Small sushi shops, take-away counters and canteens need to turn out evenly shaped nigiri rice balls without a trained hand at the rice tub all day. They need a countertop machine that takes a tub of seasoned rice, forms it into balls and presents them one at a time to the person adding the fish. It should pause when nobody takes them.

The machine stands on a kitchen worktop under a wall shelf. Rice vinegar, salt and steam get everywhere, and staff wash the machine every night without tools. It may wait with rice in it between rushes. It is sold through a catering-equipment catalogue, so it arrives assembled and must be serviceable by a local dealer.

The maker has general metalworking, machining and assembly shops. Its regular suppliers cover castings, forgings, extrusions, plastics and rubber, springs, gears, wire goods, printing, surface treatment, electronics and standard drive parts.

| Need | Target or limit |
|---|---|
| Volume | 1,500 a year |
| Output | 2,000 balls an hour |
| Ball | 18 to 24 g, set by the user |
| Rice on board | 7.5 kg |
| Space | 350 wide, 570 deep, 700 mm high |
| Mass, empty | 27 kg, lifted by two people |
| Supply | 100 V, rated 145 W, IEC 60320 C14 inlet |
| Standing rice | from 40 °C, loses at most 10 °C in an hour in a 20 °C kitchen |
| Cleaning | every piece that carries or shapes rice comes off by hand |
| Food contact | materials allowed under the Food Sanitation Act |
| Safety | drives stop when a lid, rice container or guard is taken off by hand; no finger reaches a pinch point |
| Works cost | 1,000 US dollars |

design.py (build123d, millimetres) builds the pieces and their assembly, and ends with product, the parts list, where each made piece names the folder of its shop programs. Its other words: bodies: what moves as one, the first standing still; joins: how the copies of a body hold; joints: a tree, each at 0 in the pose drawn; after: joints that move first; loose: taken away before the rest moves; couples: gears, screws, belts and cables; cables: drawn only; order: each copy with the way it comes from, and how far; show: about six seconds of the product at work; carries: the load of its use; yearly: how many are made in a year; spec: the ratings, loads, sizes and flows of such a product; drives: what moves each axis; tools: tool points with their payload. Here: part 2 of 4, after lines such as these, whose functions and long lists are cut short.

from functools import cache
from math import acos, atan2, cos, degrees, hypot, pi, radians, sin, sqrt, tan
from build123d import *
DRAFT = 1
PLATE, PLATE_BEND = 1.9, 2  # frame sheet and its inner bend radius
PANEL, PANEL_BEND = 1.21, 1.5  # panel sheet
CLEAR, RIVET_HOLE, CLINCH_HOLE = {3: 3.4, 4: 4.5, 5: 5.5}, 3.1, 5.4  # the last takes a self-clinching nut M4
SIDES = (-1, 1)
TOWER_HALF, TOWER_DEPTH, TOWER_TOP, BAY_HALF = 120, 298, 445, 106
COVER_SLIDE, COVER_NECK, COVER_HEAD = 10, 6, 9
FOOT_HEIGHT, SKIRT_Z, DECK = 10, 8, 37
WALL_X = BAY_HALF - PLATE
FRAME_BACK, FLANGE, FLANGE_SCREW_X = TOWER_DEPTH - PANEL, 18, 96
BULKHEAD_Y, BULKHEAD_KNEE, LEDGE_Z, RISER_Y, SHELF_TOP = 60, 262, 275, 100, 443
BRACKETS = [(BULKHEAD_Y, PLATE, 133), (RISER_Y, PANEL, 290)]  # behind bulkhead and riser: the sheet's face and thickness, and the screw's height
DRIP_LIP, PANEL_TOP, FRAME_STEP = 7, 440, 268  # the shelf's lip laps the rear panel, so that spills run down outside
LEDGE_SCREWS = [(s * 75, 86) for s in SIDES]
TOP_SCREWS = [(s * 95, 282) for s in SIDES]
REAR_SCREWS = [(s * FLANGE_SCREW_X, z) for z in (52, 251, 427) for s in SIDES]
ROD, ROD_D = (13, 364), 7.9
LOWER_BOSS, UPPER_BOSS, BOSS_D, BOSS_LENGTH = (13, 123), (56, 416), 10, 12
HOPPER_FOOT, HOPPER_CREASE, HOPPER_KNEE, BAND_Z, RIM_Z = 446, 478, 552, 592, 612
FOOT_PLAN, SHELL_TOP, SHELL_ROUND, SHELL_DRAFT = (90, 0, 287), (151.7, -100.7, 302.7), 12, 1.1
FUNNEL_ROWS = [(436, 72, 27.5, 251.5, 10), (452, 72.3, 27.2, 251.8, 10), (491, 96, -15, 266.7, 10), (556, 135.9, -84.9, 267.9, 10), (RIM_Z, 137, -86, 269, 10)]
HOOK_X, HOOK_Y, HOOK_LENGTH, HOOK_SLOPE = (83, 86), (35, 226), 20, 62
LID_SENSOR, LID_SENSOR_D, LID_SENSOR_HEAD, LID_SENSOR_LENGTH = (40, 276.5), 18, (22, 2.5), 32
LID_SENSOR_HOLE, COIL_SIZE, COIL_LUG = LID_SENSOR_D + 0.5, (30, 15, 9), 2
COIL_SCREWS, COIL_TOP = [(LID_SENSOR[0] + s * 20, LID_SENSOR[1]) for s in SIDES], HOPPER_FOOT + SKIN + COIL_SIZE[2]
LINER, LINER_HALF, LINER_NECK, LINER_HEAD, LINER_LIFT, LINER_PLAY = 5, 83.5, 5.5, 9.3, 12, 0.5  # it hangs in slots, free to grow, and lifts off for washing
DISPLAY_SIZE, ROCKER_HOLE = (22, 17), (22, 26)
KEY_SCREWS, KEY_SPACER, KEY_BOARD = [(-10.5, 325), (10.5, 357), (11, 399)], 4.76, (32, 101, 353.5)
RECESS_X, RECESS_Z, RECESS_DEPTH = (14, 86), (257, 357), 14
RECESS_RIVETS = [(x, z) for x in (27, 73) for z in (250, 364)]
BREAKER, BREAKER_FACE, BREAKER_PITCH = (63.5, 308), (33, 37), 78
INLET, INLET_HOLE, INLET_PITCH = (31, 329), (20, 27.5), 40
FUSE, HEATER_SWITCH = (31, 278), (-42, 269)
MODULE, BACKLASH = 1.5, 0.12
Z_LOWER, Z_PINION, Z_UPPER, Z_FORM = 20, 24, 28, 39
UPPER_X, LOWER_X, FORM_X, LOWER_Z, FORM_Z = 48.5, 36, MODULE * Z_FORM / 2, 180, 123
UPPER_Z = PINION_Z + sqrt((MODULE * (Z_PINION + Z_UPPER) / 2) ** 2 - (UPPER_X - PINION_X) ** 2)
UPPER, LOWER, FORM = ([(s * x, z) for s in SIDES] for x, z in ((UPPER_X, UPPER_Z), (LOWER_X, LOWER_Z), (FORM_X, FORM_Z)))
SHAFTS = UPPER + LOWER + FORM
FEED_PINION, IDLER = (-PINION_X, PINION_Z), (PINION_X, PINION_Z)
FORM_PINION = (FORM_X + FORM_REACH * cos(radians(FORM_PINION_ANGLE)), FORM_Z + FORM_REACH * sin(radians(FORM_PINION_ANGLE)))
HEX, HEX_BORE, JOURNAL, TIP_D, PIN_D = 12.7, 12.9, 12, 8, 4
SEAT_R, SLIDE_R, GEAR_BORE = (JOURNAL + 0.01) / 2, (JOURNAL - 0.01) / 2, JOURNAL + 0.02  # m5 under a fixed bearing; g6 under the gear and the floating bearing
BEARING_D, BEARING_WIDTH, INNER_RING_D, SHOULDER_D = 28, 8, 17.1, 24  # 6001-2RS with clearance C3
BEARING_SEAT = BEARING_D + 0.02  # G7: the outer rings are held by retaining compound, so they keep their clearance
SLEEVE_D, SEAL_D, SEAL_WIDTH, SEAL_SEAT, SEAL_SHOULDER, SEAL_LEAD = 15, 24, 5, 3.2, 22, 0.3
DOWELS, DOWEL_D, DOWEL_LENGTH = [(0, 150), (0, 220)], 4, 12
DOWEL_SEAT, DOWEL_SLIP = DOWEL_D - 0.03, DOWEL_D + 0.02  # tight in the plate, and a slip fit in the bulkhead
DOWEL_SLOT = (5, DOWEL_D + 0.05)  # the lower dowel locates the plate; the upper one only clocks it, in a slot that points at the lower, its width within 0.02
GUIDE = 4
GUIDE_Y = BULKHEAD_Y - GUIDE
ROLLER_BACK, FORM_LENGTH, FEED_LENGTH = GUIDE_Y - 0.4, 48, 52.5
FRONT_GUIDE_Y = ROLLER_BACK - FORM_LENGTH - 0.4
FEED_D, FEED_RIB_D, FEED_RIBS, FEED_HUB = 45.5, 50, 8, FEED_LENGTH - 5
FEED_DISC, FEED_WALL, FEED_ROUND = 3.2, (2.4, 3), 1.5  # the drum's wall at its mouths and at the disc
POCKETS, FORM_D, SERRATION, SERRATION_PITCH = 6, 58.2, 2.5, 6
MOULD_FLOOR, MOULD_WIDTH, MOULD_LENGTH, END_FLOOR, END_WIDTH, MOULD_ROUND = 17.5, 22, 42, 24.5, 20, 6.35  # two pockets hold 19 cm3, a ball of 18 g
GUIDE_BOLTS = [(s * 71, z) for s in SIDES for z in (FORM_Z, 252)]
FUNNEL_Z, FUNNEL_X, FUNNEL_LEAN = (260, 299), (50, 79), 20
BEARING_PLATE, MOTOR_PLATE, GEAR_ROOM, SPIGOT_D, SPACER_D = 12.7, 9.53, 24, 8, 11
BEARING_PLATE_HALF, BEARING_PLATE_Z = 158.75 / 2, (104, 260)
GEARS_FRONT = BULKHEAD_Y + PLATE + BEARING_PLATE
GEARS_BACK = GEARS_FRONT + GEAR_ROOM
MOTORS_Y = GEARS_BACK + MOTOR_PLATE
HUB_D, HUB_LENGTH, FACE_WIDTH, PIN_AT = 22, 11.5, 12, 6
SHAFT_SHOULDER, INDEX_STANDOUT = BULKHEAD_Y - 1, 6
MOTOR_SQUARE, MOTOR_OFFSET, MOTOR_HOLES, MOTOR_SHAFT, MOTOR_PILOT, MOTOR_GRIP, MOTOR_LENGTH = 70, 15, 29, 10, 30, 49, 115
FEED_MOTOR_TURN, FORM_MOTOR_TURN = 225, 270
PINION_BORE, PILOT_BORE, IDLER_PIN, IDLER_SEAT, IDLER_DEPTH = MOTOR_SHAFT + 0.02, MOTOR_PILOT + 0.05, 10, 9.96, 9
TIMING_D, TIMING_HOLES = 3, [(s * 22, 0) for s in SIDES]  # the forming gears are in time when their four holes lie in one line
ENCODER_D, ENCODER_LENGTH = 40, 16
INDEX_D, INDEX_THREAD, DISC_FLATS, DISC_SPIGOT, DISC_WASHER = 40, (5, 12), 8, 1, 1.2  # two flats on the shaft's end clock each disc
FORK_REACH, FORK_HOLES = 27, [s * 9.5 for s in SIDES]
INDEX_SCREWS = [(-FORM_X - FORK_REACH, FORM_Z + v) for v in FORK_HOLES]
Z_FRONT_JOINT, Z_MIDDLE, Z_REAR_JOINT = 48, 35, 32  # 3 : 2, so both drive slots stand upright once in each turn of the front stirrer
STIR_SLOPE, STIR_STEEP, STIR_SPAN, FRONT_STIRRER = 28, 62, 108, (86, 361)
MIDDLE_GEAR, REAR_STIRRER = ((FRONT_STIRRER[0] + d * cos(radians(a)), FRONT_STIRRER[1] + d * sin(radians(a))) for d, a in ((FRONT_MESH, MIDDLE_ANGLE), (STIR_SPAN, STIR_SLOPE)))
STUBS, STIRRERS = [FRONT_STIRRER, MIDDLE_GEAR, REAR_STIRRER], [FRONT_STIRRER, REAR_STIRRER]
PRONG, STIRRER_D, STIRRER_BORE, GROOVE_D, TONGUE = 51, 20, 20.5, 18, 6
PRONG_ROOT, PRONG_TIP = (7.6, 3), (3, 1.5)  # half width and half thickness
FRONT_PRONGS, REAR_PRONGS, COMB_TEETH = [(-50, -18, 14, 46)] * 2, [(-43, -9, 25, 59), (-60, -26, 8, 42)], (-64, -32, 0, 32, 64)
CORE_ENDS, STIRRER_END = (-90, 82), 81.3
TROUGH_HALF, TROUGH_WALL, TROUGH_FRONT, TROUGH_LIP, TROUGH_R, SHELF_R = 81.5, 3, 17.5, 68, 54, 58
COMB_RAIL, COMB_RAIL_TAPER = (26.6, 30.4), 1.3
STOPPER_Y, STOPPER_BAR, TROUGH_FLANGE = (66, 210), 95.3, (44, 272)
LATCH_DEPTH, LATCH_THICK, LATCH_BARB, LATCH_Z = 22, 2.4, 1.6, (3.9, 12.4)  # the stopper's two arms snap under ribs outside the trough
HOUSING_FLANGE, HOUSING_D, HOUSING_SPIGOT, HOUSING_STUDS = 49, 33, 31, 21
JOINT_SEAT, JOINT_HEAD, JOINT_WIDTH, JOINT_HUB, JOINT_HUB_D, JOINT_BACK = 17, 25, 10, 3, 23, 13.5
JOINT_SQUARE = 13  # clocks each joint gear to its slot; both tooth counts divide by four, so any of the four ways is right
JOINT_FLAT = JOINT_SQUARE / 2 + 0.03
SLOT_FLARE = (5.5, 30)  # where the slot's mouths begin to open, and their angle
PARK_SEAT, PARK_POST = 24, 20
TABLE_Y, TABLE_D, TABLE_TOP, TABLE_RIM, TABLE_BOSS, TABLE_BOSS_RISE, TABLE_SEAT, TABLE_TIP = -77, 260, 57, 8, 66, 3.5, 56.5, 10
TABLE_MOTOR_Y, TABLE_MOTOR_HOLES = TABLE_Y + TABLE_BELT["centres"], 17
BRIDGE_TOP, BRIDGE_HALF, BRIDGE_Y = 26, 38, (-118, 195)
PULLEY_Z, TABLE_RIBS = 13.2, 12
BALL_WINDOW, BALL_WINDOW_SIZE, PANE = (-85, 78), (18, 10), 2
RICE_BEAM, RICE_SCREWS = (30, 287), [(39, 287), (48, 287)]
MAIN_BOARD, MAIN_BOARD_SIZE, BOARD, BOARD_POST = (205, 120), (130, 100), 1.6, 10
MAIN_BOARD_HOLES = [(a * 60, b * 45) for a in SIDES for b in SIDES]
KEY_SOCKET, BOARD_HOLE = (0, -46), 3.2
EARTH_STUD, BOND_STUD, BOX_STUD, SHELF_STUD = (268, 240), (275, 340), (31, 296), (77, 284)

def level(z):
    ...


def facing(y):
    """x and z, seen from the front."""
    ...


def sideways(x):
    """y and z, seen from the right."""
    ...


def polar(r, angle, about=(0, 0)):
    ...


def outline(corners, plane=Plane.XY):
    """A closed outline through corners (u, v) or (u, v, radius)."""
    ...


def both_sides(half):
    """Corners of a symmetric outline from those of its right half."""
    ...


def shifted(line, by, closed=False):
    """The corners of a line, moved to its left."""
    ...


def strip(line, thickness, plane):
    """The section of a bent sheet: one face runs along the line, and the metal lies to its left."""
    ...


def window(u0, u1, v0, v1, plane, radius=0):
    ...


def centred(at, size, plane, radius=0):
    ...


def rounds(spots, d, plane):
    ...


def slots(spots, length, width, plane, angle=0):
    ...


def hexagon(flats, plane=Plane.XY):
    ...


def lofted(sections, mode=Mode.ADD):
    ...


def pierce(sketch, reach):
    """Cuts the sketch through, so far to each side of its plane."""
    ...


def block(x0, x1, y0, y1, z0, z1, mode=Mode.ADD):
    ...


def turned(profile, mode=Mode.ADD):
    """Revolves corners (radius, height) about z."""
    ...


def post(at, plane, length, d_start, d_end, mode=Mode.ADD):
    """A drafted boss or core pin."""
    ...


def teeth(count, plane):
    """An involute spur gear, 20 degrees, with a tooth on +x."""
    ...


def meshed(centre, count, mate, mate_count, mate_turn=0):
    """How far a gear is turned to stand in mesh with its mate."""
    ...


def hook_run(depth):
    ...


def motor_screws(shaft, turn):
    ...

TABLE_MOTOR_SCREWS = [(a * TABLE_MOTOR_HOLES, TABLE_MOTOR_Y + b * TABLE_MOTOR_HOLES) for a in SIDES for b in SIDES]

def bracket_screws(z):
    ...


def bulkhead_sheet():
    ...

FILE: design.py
def make_bulkhead():
    face = facing(BULKHEAD_Y)
    with BuildPart() as bulkhead:
        add(bulkhead_sheet())
        pierce(rounds(SHAFTS, SEAL_D, face), 3)
        pierce(rounds(DOWELS[:1], DOWEL_SLIP, face), 3)
        pierce(slots(DOWELS[1:], *DOWEL_SLOT, face, 90), 3)
        for at in SHAFTS:
            post(at, face, -SEAL_LEAD, SEAL_D + 2 * SEAL_LEAD, SEAL_D, Mode.SUBTRACT)
    return bulkhead.part


def trough_line(r, top):
    """The floor that lies r from both stirrers: its corners under the front and the rear one, and where it reaches the height top."""
    front = polar(r / cos(radians(STIR_SLOPE / 2)), STIR_SLOPE / 2 - 90, FRONT_STIRRER)
    rear = polar(r / cos(radians((STIR_STEEP - STIR_SLOPE) / 2)), (STIR_STEEP + STIR_SLOPE) / 2 - 90, REAR_STIRRER)
    return front, rear, (rear[0] + (top - rear[1]) / tan(radians(STIR_STEEP)), top)


SHELF_LINE = trough_line(SHELF_R, SHELF_TOP)
RISER_TOP = (RISER_Y, SHELF_LINE[0][1] + (RISER_Y - SHELF_LINE[0][0]) * tan(radians(STIR_SLOPE)))


def make_shelf():
    with BuildPart() as shelf:
        lip = [(TOWER_DEPTH + PANEL + 0.3, z) for z in (SHELF_TOP - DRIP_LIP, SHELF_TOP)]
        line = [*lip, SHELF_LINE[2], SHELF_LINE[1], RISER_TOP, (RISER_Y, LEDGE_Z + PANEL), (78, LEDGE_Z + PANEL)]
        extrude(strip(line, PANEL, sideways(0)), amount=BAY_HALF - 0.3, both=True)
        for s in SIDES:
            block(s * (WALL_X - 0.3), s * BAY_HALF, 0, FRAME_STEP + 0.5, LEDGE_Z - 1, SHELF_TOP + 1, Mode.SUBTRACT)
        pierce(rounds(bracket_screws(BRACKETS[1][2]), CLEAR[4], facing(RISER_Y)), 3)
        pierce(rounds(LEDGE_SCREWS, CLEAR[4], level(LEDGE_Z)), 3)
        pierce(rounds(TOP_SCREWS, CLEAR[4], level(SHELF_TOP)), 3)
        pierce(rounds([LID_SENSOR], LID_SENSOR_HOLE, level(SHELF_TOP)), 3)
        pierce(rounds([SHELF_STUD], 4, level(SHELF_TOP)), 3)
    return shelf.part


def make_rear_panel():
    face = facing(TOWER_DEPTH)
    with BuildPart() as panel:
        extrude(window(0.3 - BAY_HALF, BAY_HALF - 0.3, DECK + 0.3, PANEL_TOP, face, 1), amount=PANEL)
        pierce(window(*RECESS_X, *RECESS_Z, face, 1), 2)
        pierce(rounds(REAR_SCREWS, CLEAR[4], face), 2)
        pierce(rounds(RECESS_RIVETS, RIVET_HOLE, face), 2)
        pierce(centred(HEATER_SWITCH, ROCKER_HOLE, face), 2)
    return panel.part


RECESS_Y = FRAME_BACK - RECESS_DEPTH
BREAKER_SCREWS = [(BREAKER[0], BREAKER[1] + s * BREAKER_PITCH / 2) for s in SIDES]
INLET_SCREWS = [(INLET[0], INLET[1] + s * INLET_PITCH / 2) for s in SIDES]


def make_inlet_box():
    (left, right), (low, high), floor = RECESS_X, RECESS_Z, facing(RECESS_Y)
    with BuildPart() as box:
        line = [(FRAME_BACK, high + 13), (FRAME_BACK, high), (RECESS_Y, high), (RECESS_Y, low), (FRAME_BACK, low), (FRAME_BACK, low - 13)]
        extrude(strip(line[::-1], PANEL, sideways(left + 2)), amount=right - left - 4)
        extrude(strip([(right, FRAME_BACK - 0.2), (right, RECESS_Y), (left, RECESS_Y), (left, FRAME_BACK - 0.2)], PANEL, level(low + 2)), amount=high - low - 4)
        pierce(rounds(RECESS_RIVETS, RIVET_HOLE, facing(FRAME_BACK)), 2)
        pierce(centred(BREAKER, BREAKER_FACE, floor), 2)
        pierce(centred(INLET, INLET_HOLE, floor, 2), 2)
        pierce(rounds(BREAKER_SCREWS, CLEAR[4], floor), 2)
        pierce(rounds(INLET_SCREWS, CLEAR[3], floor), 2)
        pierce(rounds([FUSE], 12.4, floor), 2)
        pierce(rounds([BOX_STUD], 4, floor), 2)
    return box.part


def make_sensor_window():
    with BuildPart() as pane:
        extrude(centred((0, 0), (BALL_WINDOW_SIZE[0] + 8, BALL_WINDOW_SIZE[1] + 8), Plane.XY, 3), amount=PANE)
    return pane.part


ROD_PROFILE = [(ROD_D / 2 - 0.4, -WALL_X), (ROD_D / 2, 0.4 - WALL_X), (ROD_D / 2, WALL_X - 0.4), (ROD_D / 2 - 0.4, WALL_X)]
BOSS_PROFILE = [(BOSS_D / 2 - 0.3, 0), (BOSS_D / 2, 0.3), (BOSS_D / 2, BOSS_LENGTH - 1), (BOSS_D / 2 - 1, BOSS_LENGTH)]
GUIDE_BOLT_PROFILE = [(1.9, -13), (2.5, -12.4), (2.5, -1.6), (1.9, -1.6), (1.9, 0), (5, 0), (5, GUIDE - 0.5), (2.5, GUIDE - 0.5), (2.5, 7), (1.5, 8)]
GUIDE_BOLT_FLATS, ROD_THREAD, BOSS_THREAD = 7.938, (4, 8), (4, 7.3)
LINER_STUD_PROFILE = [(LINER_NECK / 2, 0), (LINER_NECK / 2, LINER + LINER_PLAY), (LINER_HEAD / 2, LINER + LINER_PLAY), (LINER_HEAD / 2, LINER + 2.5), (LINER_HEAD / 2 - 1, LINER + 3.5)]
LINER_STUD_THREAD = (3, 4.6)
SPACER_SEAT = 5.5
SPACER_ENDS, SPACER_THREAD = (0.5 - SPACER_SEAT, GEAR_ROOM + BEARING_PLATE - 0.5), 13
SPACER_PROFILE = [(SPIGOT_D / 2 - 0.5, SPACER_ENDS[0]), (SPIGOT_D / 2 - 0.015, SPACER_ENDS[0] + 0.5), (SPIGOT_D / 2 - 0.015, 0), (SPACER_D / 2, 0), (SPACER_D / 2, GEAR_ROOM),
                  (SPIGOT_D / 2 + 0.015, GEAR_ROOM), (SPIGOT_D / 2 + 0.015, SPACER_ENDS[1] - 0.5), (SPIGOT_D / 2 - 0.5, SPACER_ENDS[1])]


def solid_of(profile):
    """Closes an outer profile along the axis."""
    return [(0, profile[0][1]), *profile, (0, profile[-1][1])]


def tapped(d, z, depth):
    """A blind tapped hole on the axis, from z; depth is signed. The drill goes 2.5 further."""
    core, way = (d - {3: 0.5, 4: 0.7, 5: 0.8}[d]) / 2, depth / abs(depth)
    turned([(0, z), (d / 2, z), (d / 2, z + depth), (core, z + depth), (core, z + depth + 2.5 * way), (0, z + depth + (2.5 + 0.6 * core) * way)], Mode.SUBTRACT)


def make_cover_rod():
    with BuildPart() as rod:
        turned(solid_of(ROD_PROFILE))
        for s in SIDES:
            tapped(ROD_THREAD[0], s * WALL_X, -s * ROD_THREAD[1])
    return rod.part


def make_cover_boss():
    with BuildPart() as boss:
        turned(solid_of(BOSS_PROFILE))
        tapped(BOSS_THREAD[0], 0, BOSS_THREAD[1])
    return boss.part


def make_liner_stud():
    with BuildPart() as stud:
        turned(solid_of(LINER_STUD_PROFILE))
        tapped(LINER_STUD_THREAD[0], 0, LINER_STUD_THREAD[1])
    return stud.part


def make_guide_bolt():
    with BuildPart() as bolt:
        turned(solid_of(GUIDE_BOLT_PROFILE))
        extrude(hexagon(GUIDE_BOLT_FLATS), amount=20, both=True, mode=Mode.INTERSECT)
    return bolt.part


# ---------------------------------------------------------------- roller gearbox
def make_spacer():
    with BuildPart() as spacer:
        turned(solid_of(SPACER_PROFILE))
        for s, z in zip(SIDES, SPACER_ENDS):
            tapped(5, z, -s * SPACER_THREAD)
    return spacer.part


def lead_ins(spots, d, plane):
    """Chamfers the mouths of bores that run in against the plane's z."""
    for at in spots:
        post(at, plane, -0.4, d + 0.8, d, Mode.SUBTRACT)


def make_bearing_plate():
    """Drawn from the rear, with z toward the motors: the layout is symmetric but for the idler's pin."""
    rice_side = Plane((0, 0, -BEARING_PLATE), x_dir=(-1, 0, 0), z_dir=(0, 0, -1))
    with BuildPart() as plate:
        extrude(window(-BEARING_PLATE_HALF, BEARING_PLATE_HALF, *BEARING_PLATE_Z, Plane.XY), amount=-BEARING_PLATE)
        pierce(rounds(SHAFTS, SEAL_SHOULDER, Plane.XY), BEARING_PLATE)
        for spots, d, depth, face in ((SHAFTS, BEARING_SEAT, BEARING_WIDTH, Plane.XY), (SHAFTS, SEAL_D, SEAL_SEAT, rice_side), (GUIDE_BOLTS, SPIGOT_D, BEARING_PLATE, Plane.XY),
                                      (DOWELS, DOWEL_SEAT, BEARING_PLATE, rice_side), ([(-IDLER[0], IDLER[1])], IDLER_SEAT, IDLER_DEPTH, Plane.XY)):
            pierce(rounds(spots, d, face), depth)
            lead_ins(spots, d, face)
    return plate.part


MOTOR_PLATE_CORNERS = [(-80, 104, 6), (20, 104, 6), (20, 35, 6), (98, 35, 6), (98, 112, 6), (80, 135, 6), (80, 261, 6), (-80, 261, 6)]
MOTOR_TAPS = motor_screws(FEED_PINION, FEED_MOTOR_TURN) + motor_screws(FORM_PINION, FORM_MOTOR_TURN)


def make_motor_plate():
    """Drawn from the front, with z toward the gears."""
    with BuildPart() as plate:
        extrude(outline(MOTOR_PLATE_CORNERS), amount=-MOTOR_PLATE)
        for spots, d in ((SHAFTS, BEARING_SEAT), (GUIDE_BOLTS, SPIGOT_D), ([IDLER], IDLER_PIN + 0.03)):
            lead_ins(spots, d, Plane.XY)
        pierce(rounds(SHAFTS, BEARING_SEAT, Plane.XY), BEARING_WIDTH)
        pierce(rounds(GUIDE_BOLTS, SPIGOT_D, Plane.XY), SPACER_SEAT)
        for spots, d in ((SHAFTS, SHOULDER_D), (GUIDE_BOLTS, CLEAR[5]), ([IDLER], IDLER_PIN + 0.03), ([FEED_PINION, FORM_PINION], PILOT_BORE), (MOTOR_TAPS, 5), (INDEX_SCREWS, 3)):
            pierce(rounds(spots, d, Plane.XY), MOTOR_PLATE)
    return plate.part


def shaft_profile(back):
    """A roller shaft from its rear end, which lies at y = back, to its tip. z = 0 is the hexagon's shoulder."""
    end, nose = SHAFT_SHOULDER - back, SHAFT_SHOULDER - FRONT_GUIDE_Y - 1
    journal = [(SLIDE_R - 0.6, end), (SLIDE_R, end + 0.6), (SLIDE_R, SHAFT_SHOULDER - GEARS_FRONT - 0.5), (SEAT_R, SHAFT_SHOULDER - GEARS_FRONT), (SEAT_R, 0)]
    return [*journal, (7.5, 0), (7.5, nose - 2), (5.5, nose), (TIP_D / 2 - 0.03, nose), (TIP_D / 2 - 0.03, nose + 4), (TIP_D / 2 - 1, nose + 5)]


SHAFT_PIN = SHAFT_SHOULDER - GEARS_BACK + PIN_AT
ROLLER_SHAFT_PROFILE = shaft_profile(GEARS_BACK + BEARING_WIDTH)  # flush with the rear bearing, clear of the motor behind it
INDEX_SHAFT_PROFILE = shaft_profile(MOTORS_Y + INDEX_STANDOUT + DISC_SPIGOT)
SLEEVE_LENGTH, SLEEVE_BORE = GEARS_FRONT - BEARING_WIDTH - SHAFT_SHOULDER, JOURNAL + 0.04
SLEEVE_PROFILE = [(SLEEVE_D / 2 - 0.3, 0), (SLEEVE_D / 2, 0.8), (SLEEVE_D / 2, SLEEVE_LENGTH)]


def hexagon_shaft(profile):
    turned(solid_of(profile))
    extrude(hexagon(HEX), amount=100, both=True, mode=Mode.INTERSECT)


def make_roller_shaft():
    with BuildPart() as shaft:
        hexagon_shaft(ROLLER_SHAFT_PROFILE)
        pierce(rounds([(0, SHAFT_PIN)], PIN_D, Plane.YZ), JOURNAL)
    return shaft.part


def disc_seat(end, way):
    """Two flats and a tapped hole in a shaft's end; way points into the shaft."""
    for s in SIDES:
        block(s * DISC_FLATS / 2, s * JOURNAL, -JOURNAL, JOURNAL, *sorted((end, end + way * DISC_SPIGOT)), Mode.SUBTRACT)
    tapped(INDEX_THREAD[0], end, way * INDEX_THREAD[1])


def make_index_shaft():
    with BuildPart() as shaft:
        hexagon_shaft(INDEX_SHAFT_PROFILE)
        pierce(rounds([(0, SHAFT_PIN)], PIN_D, Plane.YZ), JOURNAL)
        disc_seat(INDEX_SHAFT_PROFILE[0][1], 1)
    return shaft.part


def make_seal_sleeve():
    """The seal's land, and the shaft's stop against the front bearing's inner ring."""
    with BuildPart() as sleeve:
        turned(SLEEVE_PROFILE + bore_profile(SLEEVE_BORE, 0, SLEEVE_LENGTH)[::-1])
    return sleeve.part


def slotted_disc(angles):
    with BuildSketch() as hole:
        Circle(JOURNAL / 2 + 0.1)
        Rectangle(DISC_FLATS + 0.15, 2 * JOURNAL, mode=Mode.INTERSECT)
    with BuildPart() as disc:
        extrude(rounds([(0, 0)], INDEX_D, Plane.XY), amount=PANEL)
        pierce(hole.sketch, 2)
        for angle in angles:
            pierce(slots([polar(INDEX_D / 2, angle)], 14, 2, Plane.XY, angle), 2)
    return disc.part


def make_index_disc():
    return slotted_disc([360 * k / POCKETS for k in range(POCKETS)])


def make_park_disc():
    """Its one slot stands in the sensor when both drive slots are upright."""
    return slotted_disc([90])


def gear_profile(count, bosses=True):
    """The blank of a gear with a hub. Its boss touches only the fixed bearing's inner ring, and the hub leaves the rear bearing room to float."""
    tip, top = MODULE * (count + 2) / 2, HUB_LENGTH + FACE_WIDTH
    body = [(HUB_D / 2 - 0.5, 0.5), (HUB_D / 2, 1), (HUB_D / 2, HUB_LENGTH), (tip, HUB_LENGTH), (tip, top)]
    return [*body, (8, top), (8, GEAR_ROOM - 0.1)] if bosses else body


def bore_profile(d, low, high):
    """A bore with a lead-in at each end."""
    return [(d / 2 + 0.4, low), (d / 2, low + 0.4), (d / 2, high - 0.4), (d / 2 + 0.4, high)]


def hub_gear(count, bore, bosses=True):
    profile = gear_profile(count, bosses)
    turned(solid_of([(min(r, HUB_D / 2 + 1), z) for r, z in profile]))
    extrude(teeth(count, level(HUB_LENGTH)), amount=FACE_WIDTH, dir=(0, 0, 1))
    turned(solid_of(bore_profile(bore, profile[0][1], profile[-1][1])), Mode.SUBTRACT)


def pinned_gear(count):
    with BuildPart() as gear:
        hub_gear(count, GEAR_BORE)
        pierce(rounds([(0, PIN_AT)], PIN_D, Plane.YZ), HUB_D)
    return gear.part


def make_lower_gear():
    return pinned_gear(Z_LOWER)


def make_upper_gear():
    return pinned_gear(Z_UPPER)


def make_forming_gear():
    with BuildPart() as gear:
        add(pinned_gear(Z_FORM))
        pierce(rounds(TIMING_HOLES, TIMING_D, Plane.XY), GEAR_ROOM)
    return gear.part


def make_pinion():
    with BuildPart() as gear:
        hub_gear(Z_PINION, PINION_BORE, bosses=False)
        extrude(rounds([(0, PIN_AT)], 5, Plane.YZ), amount=HUB_D, mode=Mode.SUBTRACT)
    return gear.part


IDLER_BORE, IDLER_HUB, IDLER_ENDS = 12, 18, (1.2, GEAR_ROOM - 1.2)  # it runs on two flanged bushes
IDLER_PROFILE = [(r, z) for r, span in ((IDLER_HUB / 2, (IDLER_ENDS[0], HUB_LENGTH)), (MODULE * (Z_PINION + 2) / 2, (HUB_LENGTH, IDLER_ENDS[1]))) for z in span]


def make_idler():
    with BuildPart() as gear:
        extrude(teeth(Z_PINION, level(HUB_LENGTH)), amount=IDLER_ENDS[1] - HUB_LENGTH, dir=(0, 0, 1))
        extrude(rounds([(0, 0)], IDLER_HUB, level(IDLER_ENDS[0])), amount=HUB_LENGTH - IDLER_ENDS[0])
        turned(solid_of(bore_profile(IDLER_BORE, *IDLER_ENDS)), Mode.SUBTRACT)
    return gear.part


# ---------------------------------------------------------------- rollers and guides
def make_feed_roller():
    """A ribbed drum on a hexagon hub; z = 0 is its rear end. The disc that joins them stands under the middle of the rice, so the load doesn't bend it."""
    r, lean, hub, (mouth, root) = FEED_D / 2, FEED_LENGTH * tan(radians(0.6)), FEED_HUB, FEED_WALL
    faces, bore = [(hub + s * FEED_DISC) / 2 for s in SIDES], r - lean / 2 - root
    with BuildPart() as roller:
        turned([(0, faces[0]), (bore, faces[0], FEED_ROUND), (r - lean - mouth, 0), (r - lean, 0), (r, FEED_LENGTH), (r - mouth, FEED_LENGTH), (bore, faces[1], FEED_ROUND), (0, faces[1])])
        for k in range(FEED_RIBS):
            lofted([Rot(0, 0, 360 * k / FEED_RIBS) * window(r - 1.5, FEED_RIB_D / 2 - less, less - 1.3, 1.3 - less, level(z)) for z, less in ((0, lean), (FEED_LENGTH, 0))])
        lofted([hexagon(HEX_BORE + more, level(z)) for z, more in ((0, 4.4), (hub / 2, 5.2), (hub, 4.4))])
        fillet([e for e in roller.edges() if any(abs((e @ 0.5).Z - z) < 0.01 for z in faces) and hypot((e @ 0.5).X, (e @ 0.5).Y) < r / 2], FEED_ROUND)
        lofted([hexagon(HEX_BORE + more, level(z)) for z, more in ((0, 0.5), (hub / 2, 0), (hub, 0.5))], Mode.SUBTRACT)
    return roller.part


def forming_profile(hand):
    """The blank: the two hands' serrations run into each other."""
    r, step = FORM_D / 2, SERRATION_PITCH / 2
    ridges = [(r + hand * (-1) ** k * SERRATION / 2, k * step) for k in range(2, round(FORM_LENGTH / step) - 1)]
    return [(r - 0.4, 0), (r, 0.4), (r, 1.5 * step), *ridges, (r, FORM_LENGTH - 1.5 * step), (r, FORM_LENGTH - 0.4), (r - 0.4, FORM_LENGTH)]


@cache
def rice_mould():
    """One pocket, opening toward +y, and the notches in its end walls."""
    with BuildPart() as pocket:
        block(-MOULD_WIDTH / 2, MOULD_WIDTH / 2, MOULD_FLOOR, FORM_D, (FORM_LENGTH - MOULD_LENGTH) / 2, (FORM_LENGTH + MOULD_LENGTH) / 2)
        fillet(pocket.edges(), MOULD_ROUND)
        extrude(window(-END_WIDTH / 2, END_WIDTH / 2, END_FLOOR, FORM_D, level(-1), MOULD_ROUND), amount=FORM_LENGTH + 2)
    return pocket.part


MARK_D, MARK_DEPTH = 24, 2


def forming_roller(hand):
    with BuildPart() as roller:
        turned(solid_of(forming_profile(hand)))
        with PolarLocations(0, POCKETS):
            add(rice_mould(), mode=Mode.SUBTRACT)
        pierce(hexagon(HEX_BORE), FORM_LENGTH)
        if hand > 0:
            pierce(rounds([(0, 0)], MARK_D, level(FORM_LENGTH)), MARK_DEPTH)
    return roller.part


def make_left_forming_roller():
    return forming_roller(-1)


def make_right_forming_roller():
    return forming_roller(1)

def ball_grooves(y, way, bottom):
    """A shallow fan over the nip and a deeper straight groove under it, in the face at y; they keep the ball level."""
    with BuildPart() as grooves:
        extrude(outline(both_sides([(3, FORM_Z + 3), (10.5, FORM_Z + 17, 2), (5, FORM_Z + 21, 8)]), facing(y)), amount=-way)
        extrude(window(-4.5, 4.5, bottom - 5, FORM_Z - 6, facing(y), 3), amount=-way * 1.8)
    return grooves.part


def drafted_plate(corners, y, way):
    """A guide plate: widest at its working face y, and drafted toward its back."""
    corners = both_sides(corners)
    smaller = [(*p, *c[2:]) for p, c in zip(shifted(corners, 0.15, closed=True), corners)]
    lofted([outline(corners, facing(y)), outline(smaller, facing(y + way * GUIDE))])


REAR_GUIDE_BOTTOM, FRONT_GUIDE_BOTTOM = 94, 93
FUNNEL_BACK = GUIDE_Y + (FUNNEL_Z[1] - FUNNEL_Z[0]) * tan(radians(FUNNEL_LEAN))


def make_rear_guide():
    (low, high), (narrow, wide) = FUNNEL_Z, FUNNEL_X
    with BuildPart() as funnel:
        extrude(outline(both_sides([(narrow + 5, low - 0.5), (wide + 5, high)]), facing(FUNNEL_BACK + GUIDE)), amount=FUNNEL_BACK + GUIDE - GUIDE_Y)
        extrude(outline([(GUIDE_Y, low), (FUNNEL_BACK, high), (FUNNEL_BACK + 3, high), (GUIDE_Y + 3, low), (GUIDE_Y + 3, low - 1), (GUIDE_Y, low - 1)], sideways(0)), amount=wide + 9, both=True, mode=Mode.INTERSECT)
    with BuildPart() as guide:
        drafted_plate([(36, REAR_GUIDE_BOTTOM, 20), (56, 109, 10), (81, 109, 7), (81, low, 3)], GUIDE_Y, 1)
        add(funnel.part)
        for s in SIDES:
            foot, tip = Vector(s * (narrow + 2), low + 2.2), Vector(s * (wide + 1), high - 2.2)
            wing = lambda y, t: slots([(foot + tip) / 2], (tip - foot).length + 2 * t, 2 * t, facing(y), degrees(atan2((tip - foot).Y, (tip - foot).X)))
            with BuildPart(mode=Mode.PRIVATE) as cheek:
                lofted([wing(FRONT_GUIDE_Y - GUIDE, 1), wing(FUNNEL_BACK + 2, 1.8)])
                pierce(outline([(GUIDE_Y + 1, low), (FUNNEL_BACK + 1, high), (FUNNEL_BACK + 9, high), (FUNNEL_BACK + 9, low)], sideways(0)), wide + 9)
                pierce(outline([(0, RICE_BEAM[1] - 3.3), (RICE_BEAM[0] + 4, RICE_BEAM[1] - 2.7), (RICE_BEAM[0] + 4, RICE_BEAM[1] + 2.7), (0, RICE_BEAM[1] + 3.3)], sideways(0)), wide + 9)
            add(cheek.part)
        for spots, d in ((SHAFTS, 17), (GUIDE_BOLTS, 10.4)):
            for at in spots:
                post(at, facing(GUIDE_Y), -GUIDE, d, d + 0.2, Mode.SUBTRACT)
        add(ball_grooves(GUIDE_Y, 1, REAR_GUIDE_BOTTOM), mode=Mode.SUBTRACT)
    return guide.part


def make_front_guide():
    face, ring = facing(FRONT_GUIDE_Y), FEED_RIB_D + 1.5
    with BuildPart() as guide:
        drafted_plate([(38, FRONT_GUIDE_BOTTOM, 20), (56, 107, 10), (70, 107, 7), (70, 209, 5), (40, 209), (40, UPPER_Z)], FRONT_GUIDE_Y, -1)
        for spots, d in ((UPPER + LOWER, ring), (FORM, TIP_D + 0.4)):
            for at in spots:
                post(at, face, GUIDE, d, d + 0.2, Mode.SUBTRACT)
        pierce(rounds(FORM[1:], 17, face.offset(GUIDE)), 1.5)
        add(ball_grooves(FRONT_GUIDE_Y, -1, FRONT_GUIDE_BOTTOM), mode=Mode.SUBTRACT)
    return guide.part


# ---------------------------------------------------------------- stirring unit
def trough_x(z, inset=0):
    return TROUGH_HALF - inset - (SHELF_TOP - z) * tan(radians(DRAFT))


def trough_y(z, inset=0):
    return TROUGH_FRONT + inset + (SHELF_TOP - z) * tan(radians(DRAFT))


TROUGH_TOP, TROUGH_BOTTOM = HOPPER_FOOT, FRONT_STIRRER[1] - TROUGH_R - TROUGH_WALL


def trough_body(inset=0, top=SHELF_TOP):
    r = TROUGH_R + TROUGH_WALL - inset
    front, rear, lip = trough_line(r, top)
    with BuildPart() as body:
        extrude(outline([(trough_y(top, inset), top), (trough_y(front[1], inset), front[1]), (*front, r), (*rear, r), lip], sideways(0)), amount=TROUGH_HALF + 1, both=True)
        extrude(outline(both_sides([(trough_x(z, inset), z) for z in (TROUGH_BOTTOM - 1, top + 1)]), facing(0)), amount=-TOWER_DEPTH, mode=Mode.INTERSECT)
    return body.part


def trough_openings():
    """The open front and outlet, and the right wall's two slots."""
    low, high = TROUGH_BOTTOM - 2, TROUGH_TOP + 1
    with BuildPart() as openings:
        lofted([window(-trough_x(z, 10), trough_x(z, 10), TROUGH_FRONT - 3 - more, TROUGH_LIP + more, level(z)) for z, more in ((low, 0), (high, 2.5))])
        for y, z in STIRRERS:
            r = STIRRER_BORE / 2
            extrude(outline([(y - r, z - r, r - 0.3), (y + r, z - r, r - 0.3), (y + r + (high - z) / 50, high), (y - r - (high - z) / 50, high)], sideways(TROUGH_HALF - 8)), amount=9)
    return openings.part


def trough_moulding():
    flange = level(SHELF_TOP)
    with BuildPart() as trough:
        extrude(window(2 - FOOT_PLAN[0], FOOT_PLAN[0] - 2, FUNNEL_ROWS[0][2], FOOT_PLAN[2], flange, 5), amount=TROUGH_TOP - SHELF_TOP)
        extrude(window(1 - WALL_X, WALL_X - 1, *TROUGH_FLANGE, flange, 2), amount=TROUGH_TOP - SHELF_TOP)
        extrude(window(-HOOK_X[1] - 7, HOOK_X[1] + 7, FUNNEL_ROWS[0][2], TROUGH_FLANGE[1], flange, 2), amount=TROUGH_TOP - SHELF_TOP)
        for s, y in zip(SIDES, STOPPER_Y):
            lofted([window(trough_x(z, 1), trough_x(z) + LATCH_Z[1] - 2.5 - less, y + s * (0.3 + less), y + s * (2.6 - less), level(z)) for z, less in ((SHELF_TOP - LATCH_DEPTH, 0.2), (SHELF_TOP, 0))])
        pierce(window(0, STOPPER_BAR + 0.3, STOPPER_Y[0] - 0.3, STOPPER_Y[1] + 0.3, flange), 4)
        add(trough_body())
        add(trough_body(TROUGH_WALL, TROUGH_TOP + 1), mode=Mode.SUBTRACT)
        for s in SIDES:
            lofted([centred((s * (WALL_X - 6), UPPER_BOSS[0]), size, level(z)) for z, size in ((UPPER_BOSS[1] - 3, (2, 19)), (SHELF_TOP, (2.8, 22)))])
            lofted([window(s * trough_x(z, 8), s * trough_x(z, 1), COMB_RAIL[0] + less, COMB_RAIL[1] - less, level(z)) for z, less in ((TROUGH_BOTTOM + 2, 0), (SHELF_TOP, COMB_RAIL_TAPER))])
            r = BOSS_D / 2
            pierce(outline([(UPPER_BOSS[0] + u, UPPER_BOSS[1] + v, *c) for u, v, *c in both_sides([(r + 0.5, -4), (r + 0.1, r, r - 0.2)])], sideways(s * (WALL_X - 6))), 3)
        add(trough_openings(), mode=Mode.SUBTRACT)
        for s in SIDES:
            for y in HOOK_Y:
                pierce(window(s * (HOOK_X[0] - 0.4), s * (HOOK_X[1] + 2), y - hook_run(TROUGH_TOP - SHELF_TOP) - 0.3, y + HOOK_LENGTH + 0.3, flange), 4)
        pierce(slots([(LID_SENSOR[0], LID_SENSOR[1] + 6)], LID_SENSOR_HEAD[0] + 14, LID_SENSOR_HEAD[0] + 2, flange, 90), 4)
    return trough.part


def make_trough():
    with BuildPart() as trough:
        add(trough_moulding())
        pierce(rounds(STIRRERS, STIRRER_BORE, sideways(-TROUGH_HALF)), 8)
    return trough.part


def comb_plane(offset=0):
    """The comb guide's front face, which leans with the trough's front: across, and height above the trough's flange."""
    return Plane((0, trough_y(SHELF_TOP, TROUGH_WALL + 0.3), SHELF_TOP), x_dir=(1, 0, 0), z_dir=(0, -cos(radians(DRAFT)), -sin(radians(DRAFT)))).offset(offset)


COMB_HEIGHT, COMB_WALL = SHELF_TOP - FUNNEL_Z[1] - 10, 3


def make_comb_guide():
    """Drawn lying: y up the plate from the trough's flange, z toward the front. The three middle teeth reach under the front stirrer's shaft, which keeps the comb down."""
    shaft = comb_plane().to_local_coords(Vector(0, *FRONT_STIRRER))
    half, nose = TROUGH_HALF - TROUGH_WALL - 0.4, shaft.Y + 5
    reach, toe = -shaft.Z - STIRRER_D / 2 - 3, shaft.Y - STIRRER_D / 2 - 0.5
    with BuildPart() as comb:
        extrude(outline(both_sides([(half - COMB_HEIGHT * tan(radians(DRAFT)), -COMB_HEIGHT), (half, 2.8)])), amount=-COMB_WALL)
        lofted([window(less - half, half - less, 0.1 + less, 2.8 - less, level(z)) for z, less in ((0, 0), (10, 0.2))])
        wedge = COMB_RAIL[0] + COMB_RAIL_TAPER - comb_plane().origin.Y - 0.35
        for s in SIDES:
            lofted([window(s * (half - 4.2 + less), s * (half - 2 - less), low, -less, level(z)) for z, low, less in ((-COMB_WALL, -100, 0), (-wedge, -2, 0.2))])
        for x in COMB_TEETH:
            hooked = abs(x) < max(COMB_TEETH)
            root, tip = (toe - 30, toe - 15) if hooked else (nose - 14, nose - 3)
            lofted([window(x - t, x + t, low, high, level(z)) for z, t, low, high in ((-COMB_WALL, 1.6, root, -14), (-reach, 1.15, tip, nose + 5))])
            if hooked:
                lofted([window(x - t, x + t, low, high, level(z)) for z, t, low, high in ((-reach, 1.15, tip, toe + 0.15), (shaft.Z - 4, 1, toe - 6, toe))])
            lofted([window(x - t, x + t, nose + 8 - t, 0.4, level(z)) for z, t in ((0, 1), (4, 0.85))])
    return comb.part


def stopper_plane():
    """The trough's right wall, inside: y, and height above its flange."""
    return Plane((trough_x(SHELF_TOP, TROUGH_WALL + 0.1), 0, SHELF_TOP), x_dir=(0, 1, 0), z_dir=(cos(radians(DRAFT)), 0, -sin(radians(DRAFT))))


def latch_outline(side):
    """An arm of the stopper, with its barb and a tail for the finger."""
    face = STOPPER_Y[side > 0]
    corners = ((-LATCH_THICK, 1), (0, 1), (0, -LATCH_DEPTH), (LATCH_BARB, -LATCH_DEPTH), (LATCH_BARB, -LATCH_DEPTH - 1), (0, -LATCH_DEPTH - 6), (0, -LATCH_DEPTH - 10), (-LATCH_THICK, -LATCH_DEPTH - 10))
    return [(face + side * u, v) for u, v in corners[::-side]]


def make_stopper():
    """Drawn lying: x to the rear, y up from the trough's flange, z toward the right wall."""
    (y0, y1), (front, rear) = STOPPER_Y, [(y, z - SHELF_TOP) for y, z in STIRRERS]
    with BuildPart() as stopper:
        plate = [(y0, 0.06), (y0 + 4.5, 0.06), (y0 + 4.5, front[1] - 4, 2), (front[0] + 18, front[1] - 4, 2), (front[0] + 30, rear[1] - 4, 8), (y1 - 4.5, rear[1] - 4, 2), (y1 - 4.5, 0.06), (y1, 0.06)]
        extrude(outline([(y0, 2.9), *plate, (y1, 2.9)]), amount=-3)
        for y, z in (front, rear):
            pierce(slots([(y, z - 5)], GROOVE_D + 10.3, GROOVE_D + 0.3, Plane.XY, 90), 4)
        lofted([window(y0 + less, y1 - less, 0.06 + less, 2.9 - less, level(z)) for z, less in ((0, 0), (STOPPER_BAR - TROUGH_HALF + TROUGH_WALL, 0.2))])
        for s in SIDES:
            lofted([outline(shifted(latch_outline(s), less, closed=True), level(z)) for z, less in zip(LATCH_Z, (0.05, 0.15))])
    return stopper.part


CORE_PROFILE = [(5.5, CORE_ENDS[0]), (6, CORE_ENDS[0] + 0.5), (6, -70), (7.5, -70), (7.5, 66), (6, 66), (6, CORE_ENDS[1] - 0.5), (5.5, CORE_ENDS[1])]
TONGUE_LENGTH = 7.5


@cache
def make_stirrer_core():
    with BuildPart() as core:
        hexagon_shaft(CORE_PROFILE)
        for s in SIDES:
            block(s * TONGUE / 2, s * 8, -8, 8, CORE_ENDS[0], CORE_ENDS[0] + TONGUE_LENGTH, Mode.SUBTRACT)
    return core.part


def stirrer(at, rows):
    """Along z, which is the machine's x. A collar runs against the trough's left wall, and the stopper stands in the groove."""
    wall, r, groove = trough_x(at[1] - 13, TROUGH_WALL), STIRRER_D / 2, trough_x(at[1], TROUGH_WALL)
    with BuildPart() as shaft:
        turned(solid_of([(6, -82.3), (r - 0.5, -82), (r, -81.5), (r, 0.4 - wall), (r + 2.5, 0.6 - wall), (r + 2.5, 3 - wall), (r, 3.2 - wall), (r, groove - 3.6), (GROOVE_D / 2, groove - 3.5),
                         (GROOVE_D / 2, groove + 0.2), (r, groove + 0.3), (r, STIRRER_END - 0.55), (r - 0.5, STIRRER_END - 0.05), (6, STIRRER_END)]))
        prong = lofted([outline([(0, thick), (wide, 0.8 * thick), (wide, -0.8 * thick), (0, -thick), (-wide, -0.8 * thick), (-wide, 0.8 * thick)], Plane.YZ.offset(radius))
                        for radius, (wide, thick) in ((r - 4, PRONG_ROOT), (PRONG, PRONG_TIP))], Mode.PRIVATE)
        prongs = []
        for k in range(4):
            for x in rows[k % 2]:
                prongs.append(Pos(0, 0, x) * Rot(0, 0, 90 * k) * prong)
        add(prongs)
        add(make_stirrer_core(), mode=Mode.SUBTRACT)
    return shaft.part


def make_front_stirrer():
    return stirrer(FRONT_STIRRER, FRONT_PRONGS)


def make_rear_stirrer():
    return stirrer(REAR_STIRRER, REAR_PRONGS)


HOUSING_PROFILE = [(HOUSING_SPIGOT / 2 - 0.4, -1.8), (HOUSING_SPIGOT / 2, -1.4), (HOUSING_SPIGOT / 2, 0), (HOUSING_FLANGE / 2, 0), (HOUSING_FLANGE / 2, 4), (HOUSING_D / 2, 4),
                   (HOUSING_D / 2, 2 * BEARING_WIDTH - 0.5), (HOUSING_D / 2 - 0.5, 2 * BEARING_WIDTH)]
HOUSING_BORE = [(BEARING_SEAT / 2 + 0.5, 2 * BEARING_WIDTH), (BEARING_SEAT / 2, 2 * BEARING_WIDTH - 0.5), (BEARING_SEAT / 2, 0), (SHOULDER_D / 2, 0), (SHOULDER_D / 2, -1.8)]


def make_bearing_housing():
    with BuildPart() as housing:
        turned(HOUSING_PROFILE + HOUSING_BORE)
        pierce(rounds([polar(HOUSING_STUDS, 120 * k) for k in range(3)], CLEAR[3], Plane.XY), 4)
    return housing.part


def stub_profile(head, end):
    """From the head in the bay to the end in the pod. z = 0 is the shoulder for the bearing."""
    return [(JOINT_HEAD / 2 - 0.5, -JOINT_BACK - head), (JOINT_HEAD / 2, 0.5 - JOINT_BACK - head), (JOINT_HEAD / 2, -JOINT_BACK), (JOINT_SEAT / 2 + 0.04, -JOINT_BACK), (JOINT_SEAT / 2 + 0.04, -0.5),
            (JOINT_SEAT / 2 - 0.5, 0), (SEAT_R, 0), (SEAT_R, end - 0.6), (SEAT_R - 0.6, end)]


JOINT_STUB_PROFILE, MIDDLE_STUB_PROFILE = stub_profile(9, PARK_SEAT + DISC_SPIGOT), stub_profile(2.5, 30)
SLOT_WIDTH, SLOT_DEPTH, CLIP_GROOVE, SHAFT_FLAT, MIDDLE_FLAT, TABLE_FLAT = TONGUE + 0.4, 7, (10, 1.3), 0.8, 12, 10


def slot_outline():
    """The drive slot. Its flared mouths turn a tongue upright as the trough is lowered."""
    (start, angle), half, far = SLOT_FLARE, SLOT_WIDTH / 2, JOINT_HEAD / 2 + 1
    mouth = half + (far - start) * tan(radians(angle))
    return both_sides([(mouth, -far), (half, -start), (half, start), (mouth, far)])


def make_joint_stub():
    head, end = JOINT_STUB_PROFILE[0][1], JOINT_STUB_PROFILE[-1][1]
    with BuildPart() as stub:
        turned(solid_of(JOINT_STUB_PROFILE))
        turned([(r, 2 * BEARING_WIDTH + z) for r, z in ((CLIP_GROOVE[0] / 2, 0), (7, 0), (7, CLIP_GROOVE[1]), (CLIP_GROOVE[0] / 2, CLIP_GROOVE[1]))], Mode.SUBTRACT)
        for k in range(4):
            extrude(Rot(0, 0, 90 * k) * window(JOINT_FLAT, JOINT_SEAT, -JOINT_SEAT, JOINT_SEAT, Plane.XY), amount=-JOINT_BACK, mode=Mode.SUBTRACT)
        extrude(outline(slot_outline(), level(head)), amount=SLOT_DEPTH, mode=Mode.SUBTRACT)
        disc_seat(end, -1)
    return stub.part


def make_middle_stub():
    with BuildPart() as stub:
        turned(solid_of(MIDDLE_STUB_PROFILE))
        block(JOURNAL / 2 - SHAFT_FLAT, 8, -8, 8, MIDDLE_STUB_PROFILE[-1][1] - MIDDLE_FLAT, MIDDLE_STUB_PROFILE[-1][1], Mode.SUBTRACT)
    return stub.part


MIDDLE_TURN = meshed(MIDDLE_GEAR, Z_MIDDLE, FRONT_STIRRER, Z_FRONT_JOINT)
REAR_JOINT_TURN = meshed(REAR_STIRRER, Z_REAR_JOINT, MIDDLE_GEAR, Z_MIDDLE, MIDDLE_TURN)
SQUARE_PILOT = JOINT_SQUARE - 0.1


def plain_gear(count, square=None):
    """With a round bore, or a square one that stands at that angle to a tooth."""
    with BuildPart() as gear:
        extrude(teeth(count, Plane.XY), amount=JOINT_WIDTH, dir=(0, 0, 1))
        extrude(rounds([(0, 0)], JOINT_HUB_D, Plane.XY), amount=-JOINT_HUB)
        turned(solid_of(bore_profile(JOINT_SEAT if square is None else SQUARE_PILOT, -JOINT_HUB, JOINT_WIDTH)), Mode.SUBTRACT)
        if square is not None:
            pierce(Rot(0, 0, square) * centred((0, 0), (JOINT_SQUARE, JOINT_SQUARE), Plane.XY), JOINT_WIDTH)
    return gear.part


def make_front_joint_gear():
    return plain_gear(Z_FRONT_JOINT, 0)


def make_middle_gear():
    return plain_gear(Z_MIDDLE)


def make_rear_joint_gear():
    return plain_gear(Z_REAR_JOINT, -REAR_JOINT_TURN)


TABLE_SHOULDER = BRIDGE_TOP + 2 * BEARING_WIDTH
TABLE_SHAFT_PROFILE = [(SEAT_R - 0.6, PULLEY_Z), (SEAT_R, PULLEY_Z + 0.6), (SEAT_R, TABLE_SHOULDER), (7.5, TABLE_SHOULDER), (7.5, TABLE_SEAT - 1), (6.5, TABLE_SEAT),
                       (TABLE_TIP / 2, TABLE_SEAT), (TABLE_TIP / 2, 61), (TABLE_TIP / 2 - 1.5, 62.5)]


def make_table_shaft():
    with BuildPart() as shaft:
        hexagon_shaft(TABLE_SHAFT_PROFILE)
        block(JOURNAL / 2 - SHAFT_FLAT, 8, -8, 8, PULLEY_Z, PULLEY_Z + TABLE_FLAT, Mode.SUBTRACT)
    return shaft.part


# ---------------------------------------------------------------- boards
def make_main_board():
    with BuildPart() as board:
        extrude(centred((0, 0), MAIN_BOARD_SIZE, Plane.XY), amount=BOARD)
        pierce(rounds(MAIN_BOARD_HOLES, BOARD_HOLE, Plane.XY), 2)
    return board.part


def make_key_board():
    with BuildPart() as board:
        extrude(centred((0, 0), KEY_BOARD[:2], Plane.XY), amount=BOARD)
        pierce(rounds([(u, z - KEY_BOARD[2]) for u, z in KEY_SCREWS], BOARD_HOLE, Plane.XY), 2)
    return board.part


# ---------------------------------------------------------------- bought parts
def ring(bore, outside, height, z=0):
    with BuildPart() as part:
        turned([(bore / 2, z), (outside / 2, z), (outside / 2, z + height), (bore / 2, z + height)])
    return part.part


def pin(d, length, z=0):
    lead = d / 10
    with BuildPart() as part:
        turned(solid_of([(d / 2 - lead, z), (d / 2, z + lead), (d / 2, z + length - lead), (d / 2 - lead, z + length)]))
    return part.part


def screw(d, length, head):
    """The head is a profile above the work, or the width and height of a hexagon."""
    with BuildPart() as part:
        turned(solid_of([(0.39 * d, -length), (d / 2, 0.12 * d - length), (d / 2, 0), *(head if isinstance(head, list) else [])]))
        if isinstance(head, list):
            extrude(hexagon(0.62 * d, level(head[-1][1])), amount=-0.3 * d, mode=Mode.SUBTRACT)
        else:
            extrude(hexagon(head[0]), amount=head[1])
    return part.part


def button_screw(d, length):
    return screw(d, length, [(0.95 * d, 0), (0.95 * d, 0.08 * d), (0.86 * d, 0.22 * d), (0.39 * d, 0.55 * d)])


def cap_screw(length):
    return screw(5, length, [(4.25, 0), (4.25, 4.5), (3.85, 5)])


def nut(d, flats, height):
    with BuildPart() as part:
        extrude(hexagon(flats), amount=height)
        pierce(rounds([(0, 0)], d, Plane.XY), height)
    return part.part


def lock_nut(d, flats, height, collar):
    """With a nylon insert."""
    with BuildPart() as part:
        add([nut(d, flats, height), ring(d, 0.94 * flats, collar, height)])
    return part.part


def clinch_nut():
    with BuildPart() as part:
        add([ring(4, CLINCH_HOLE, 0.9, -0.9), ring(4, 7.9, 2)])
    return part.part


def spring_pin():
    with BuildPart() as part:
        add(pin(PIN_D, 20))
        pierce(rounds([(0, 0)], 2.4, Plane.XY), 20)
        block(0, PIN_D, -0.2, 0.2, 0, 20, Mode.SUBTRACT)
    return part.part


def wire_saddle():
    """Leads run along y through its eye, which opens at the top."""
    with BuildPart() as saddle:
        extrude(centred((0, 0), (20, 16), Plane.XY, 2), amount=1.5)
        extrude(window(-10, 10, 1, 28, Plane.XZ, 2), amount=2.5, both=True)
        pierce(window(-8.5, 8.5, 1.5, 26.5, Plane.XZ, 1), 3)
        block(-0.3, 0.3, -3, 3, 26, 28, Mode.SUBTRACT)
    return saddle.part


def revolved(profile):
    with BuildPart() as part:
        turned(solid_of(profile))
    return part.part


def rivet(grip):
    """A blind rivet, whose mandrel leaves a hole in the head."""
    dome = [(2.6, 0), (2.2, 0.9), (1.2, 1.6), (0.1, 1.8)]
    return revolved([*[(r, -grip - z) for r, z in dome[::-1]], (1.5, -grip), (1.5, 0), *dome[:3], (0.8, 1.7), (0.8, 0.5)])


def e_clip():
    with BuildPart() as clip:
        add(ring(CLIP_GROOVE[0], 20, 1.2))
        block(0, 11, -4.3, 4.3, 0, 1.2, Mode.SUBTRACT)
    return clip.part


def shoulder_screw():
    """Its neck is 0.1 longer than the frame's sheet is thick."""
    neck = PLATE + 0.1
    return screw(4, 6, [(COVER_NECK / 2, 0), (COVER_NECK / 2, neck), (COVER_HEAD / 2, neck), (COVER_HEAD / 2, neck + 1.5), (COVER_HEAD / 2 - 0.5, neck + 2)])


def hexagon_spacer():
    """A stud through the board at one end, tapped at the other."""
    with BuildPart() as part:
        extrude(hexagon(5), amount=KEY_SPACER)
        add(pin(3, 7, -6))
        pierce(rounds([(0, 0)], 3, level(KEY_SPACER)), 4)
    return part.part


def flanged_bush():
    with BuildPart() as part:
        add([ring(IDLER_PIN + 0.05, IDLER_BORE, 8), ring(IDLER_PIN + 0.05, IDLER_HUB, 1, -1)])
    return part.part


def gearmotor(encoder=False):
    """The case: its face is z = 0, with the output on the z axis."""
    middle = (MOTOR_OFFSET, 0)
    with BuildPart() as case:
        extrude(centred(middle, (MOTOR_SQUARE, MOTOR_SQUARE), Plane.XY, 6), amount=-MOTOR_GRIP)
        extrude(rounds([middle], 62, level(-MOTOR_GRIP)), amount=MOTOR_GRIP - MOTOR_LENGTH)
        if encoder:
            extrude(rounds([middle], ENCODER_D, level(-MOTOR_LENGTH)), amount=-ENCODER_LENGTH)
        extrude(rounds([(0, 0)], MOTOR_PILOT, Plane.XY), amount=3)
        pierce(rounds([(0, 0)], MOTOR_SHAFT + 0.1, Plane.XY), 16)
        pierce(rounds(motor_screws((0, 0), 0), CLEAR[5], Plane.XY), MOTOR_GRIP)
    return case.part


def table_motor():
    with BuildPart() as case:
        extrude(centred((0, 0), (42, 42), Plane.XY, 3), amount=-36)
        extrude(rounds([(0, 0)], 36, level(-36)), amount=-50)
        extrude(rounds([(0, 0)], 18, Plane.XY), amount=1.8)
        pierce(rounds([(0, 0)], 6.1, Plane.XY), 12)
        pierce(rounds([(x, y - TABLE_MOTOR_Y) for x, y in TABLE_MOTOR_SCREWS], 3, Plane.XY), 7)
    return case.part


def output_shaft(d, inside, length):
    with BuildPart() as shaft:
        add(pin(d, inside + length, -inside))
        block(d / 2 - SHAFT_FLAT, d, -d, d, 4, length, Mode.SUBTRACT)
    return shaft.part


def pulley_r(belt, size):
    return belt["pitch"] * (belt[size] / pi - 0.24) / 2


def pulley_middle(belt, boss):
    return boss + 1.5 + belt["width"] / 2


def pulley(belt, size, bore, set_screw, boss=0):
    """A flanged timing pulley with a radial set screw."""
    r, width = pulley_r(belt, size), belt["width"] + 1
    with BuildPart() as part:
        extrude(outline([polar(r - deep * belt["pitch"], 360 * (k + f) / belt[size]) for k in range(belt[size]) for f, deep in ((0.3, 0), (0.7, 0), (0.8, 0.38), (1.2, 0.38))], level(boss + 1)), amount=width)
        add([ring(bore, 2 * r + 4, 1, z) for z in (boss, boss + 1 + width)] + ([ring(bore, 16, boss)] if boss else []))
        pierce(rounds([(0, 0)], bore, Plane.XY), 20)
        extrude(rounds([(0, pulley_middle(belt, boss))], set_screw, Plane.YZ), amount=r + 1, mode=Mode.SUBTRACT)
    return part.part


def belt_loop(belt):
    """From the large pulley, at the origin, along x. Its teeth are left off."""
    lean = degrees(acos((pulley_r(belt, "large") - pulley_r(belt, "small")) / belt["centres"]))
    with BuildPart() as loop:
        for more, mode in ((0.3 * belt["pitch"], Mode.ADD), (0, Mode.SUBTRACT)):
            large, small, far = pulley_r(belt, "large") + more, pulley_r(belt, "small") + more, (belt["centres"], 0)
            with BuildSketch():
                with BuildLine():
                    ThreePointArc(*[polar(large, a) for a in (lean, 180, -lean)])
                    ThreePointArc(*[polar(small, a, far) for a in (-lean, 0, lean)])
                    for a in (lean, -lean):
                        Line(polar(large, a), polar(small, a, far))
                make_face()
            extrude(amount=belt["width"] / 2, both=True, mode=mode)
    return loop.part


def unit(size, holes, d=3, depth=None):
    """A boxed unit that stands on z = 0, with its fixing holes."""
    with BuildPart() as part:
        extrude(centred((0, 0), size, Plane.XY, 1), amount=size[2])
        pierce(rounds(holes, d, Plane.XY), depth or size[2])
    return part.part


def from_middle(spots, middle):
    return [(u - middle[0], v - middle[1]) for u, v in spots]


def photo_interrupter():
    with BuildPart() as fork:
        block(-3.5, 3.5, -12.7, 12.7, 0, 3)
        block(-3.5, 13, -3.5, 3.5, 0, 13.2)
        block(4.5, 13, -4, 4, 4.1, 9.1, Mode.SUBTRACT)
        pierce(rounds([(0, v) for v in FORK_HOLES], 3.2, Plane.XY), 3)
    return fork.part


def lid_sensor():
    """Its head bears on z = 0."""
    r, (head, height) = LID_SENSOR_D / 2, LID_SENSOR_HEAD
    return revolved([(r - 1, -LID_SENSOR_LENGTH), (r, 1 - LID_SENSOR_LENGTH), (r, 0), (head / 2, 0), (head / 2, height - 0.5), (head / 2 - 0.5, height)])


def hopper_coil():
    """Its face is z = 0, and its lugs lie at its back."""
    lugs = from_middle(COIL_SCREWS, LID_SENSOR)
    with BuildPart() as coil:
        extrude(centred((0, 0), COIL_SIZE, Plane.XY, 2), amount=COIL_SIZE[2])
        extrude(slots([(0, 0)], 2 * lugs[1][0] + 9, 9, level(COIL_SIZE[2])), amount=COIL_LUG)
        pierce(rounds(lugs, 3.2, level(COIL_SIZE[2])), COIL_LUG)
    return coil.part


def stop_button():
    return revolved([(6, -30), (7.5, -28), (7.5, -11), (8, -10), (8, 0), (11, 0), (11, 7), (8, 8), (8, 11), (14.5, 12), (15, 13), (15, 20), (13.5, 23), (9, 24.5), (7.5, 24.5), (7.3, 24), (6.7, 24), (6.5, 24.5)])


def rocker(panel):
    """Two spring wings catch behind the panel."""
    wide, high = ROCKER_HOLE[0] / 2 - 0.2, ROCKER_HOLE[1] / 2 - 0.1
    with BuildPart() as switch:
        extrude(centred((0, 0), (26, 30), Plane.XY, 2), amount=2)
        block(-wide, wide, 2.4 - high, high - 2.4, -20, 0)
        extrude(outline([(-11, 2), (11, 2), (11, 3.5), (0, 4.5), (-11, 8.5)], Plane.YZ), amount=9, both=True)
        for s in SIDES:
            extrude(outline([(s * v, z) for v, z in ((high - 1, 0), (high, 0), (high, -panel - 0.05), (high + 0.6, -panel - 0.05), (high - 0.2, -panel - 9), (high - 1, -panel - 9))], Plane.YZ), amount=7, both=True)
            for v in (-6, 6):
                block(s * 5 - 0.4, s * 5 + 0.4, v - 2.4, v + 2.4, -27, -20)
    return switch.part


def breaker():
    with BuildPart() as part:
        block(-16.5, 16.5, -44, 44, -38, -PANEL)
        extrude(centred((0, 0), [size - 0.4 for size in BREAKER_FACE], level(-PANEL)), amount=4)
        block(-3.5, 3.5, 1, 7, 0, 10)
        extrude(rounds([(0, -8)], 5, Plane.XY), amount=4.5)
        pierce(rounds(from_middle([(BREAKER[0], z) for _, z in BREAKER_SCREWS], BREAKER), 4, Plane.XY), 10)
    return part.part


def mains_inlet():
    """IEC 60320 C14."""
    with BuildPart() as inlet:
        extrude(outline(both_sides([(3.5, -24.5, 2), (11.5, -15, 2), (11.5, 15, 2), (3.5, 24.5, 2)])), amount=3)
        extrude(centred((0, 0), [size - 0.4 for size in INLET_HOLE], Plane.XY, 2), amount=-18)
        extrude(outline([(-8, -12), (4, -12), (8, -8), (8, 8), (4, 12), (-8, 12)], level(3)), amount=-17, mode=Mode.SUBTRACT)
        for x, y in ((-2, -7), (2, 0), (-2, 7)):
            block(x - 2, x + 2, y - 1, y + 1, -25, 0)
        pierce(rounds(from_middle(INLET_SCREWS, INLET), CLEAR[3], Plane.XY), 3)
    return inlet.part
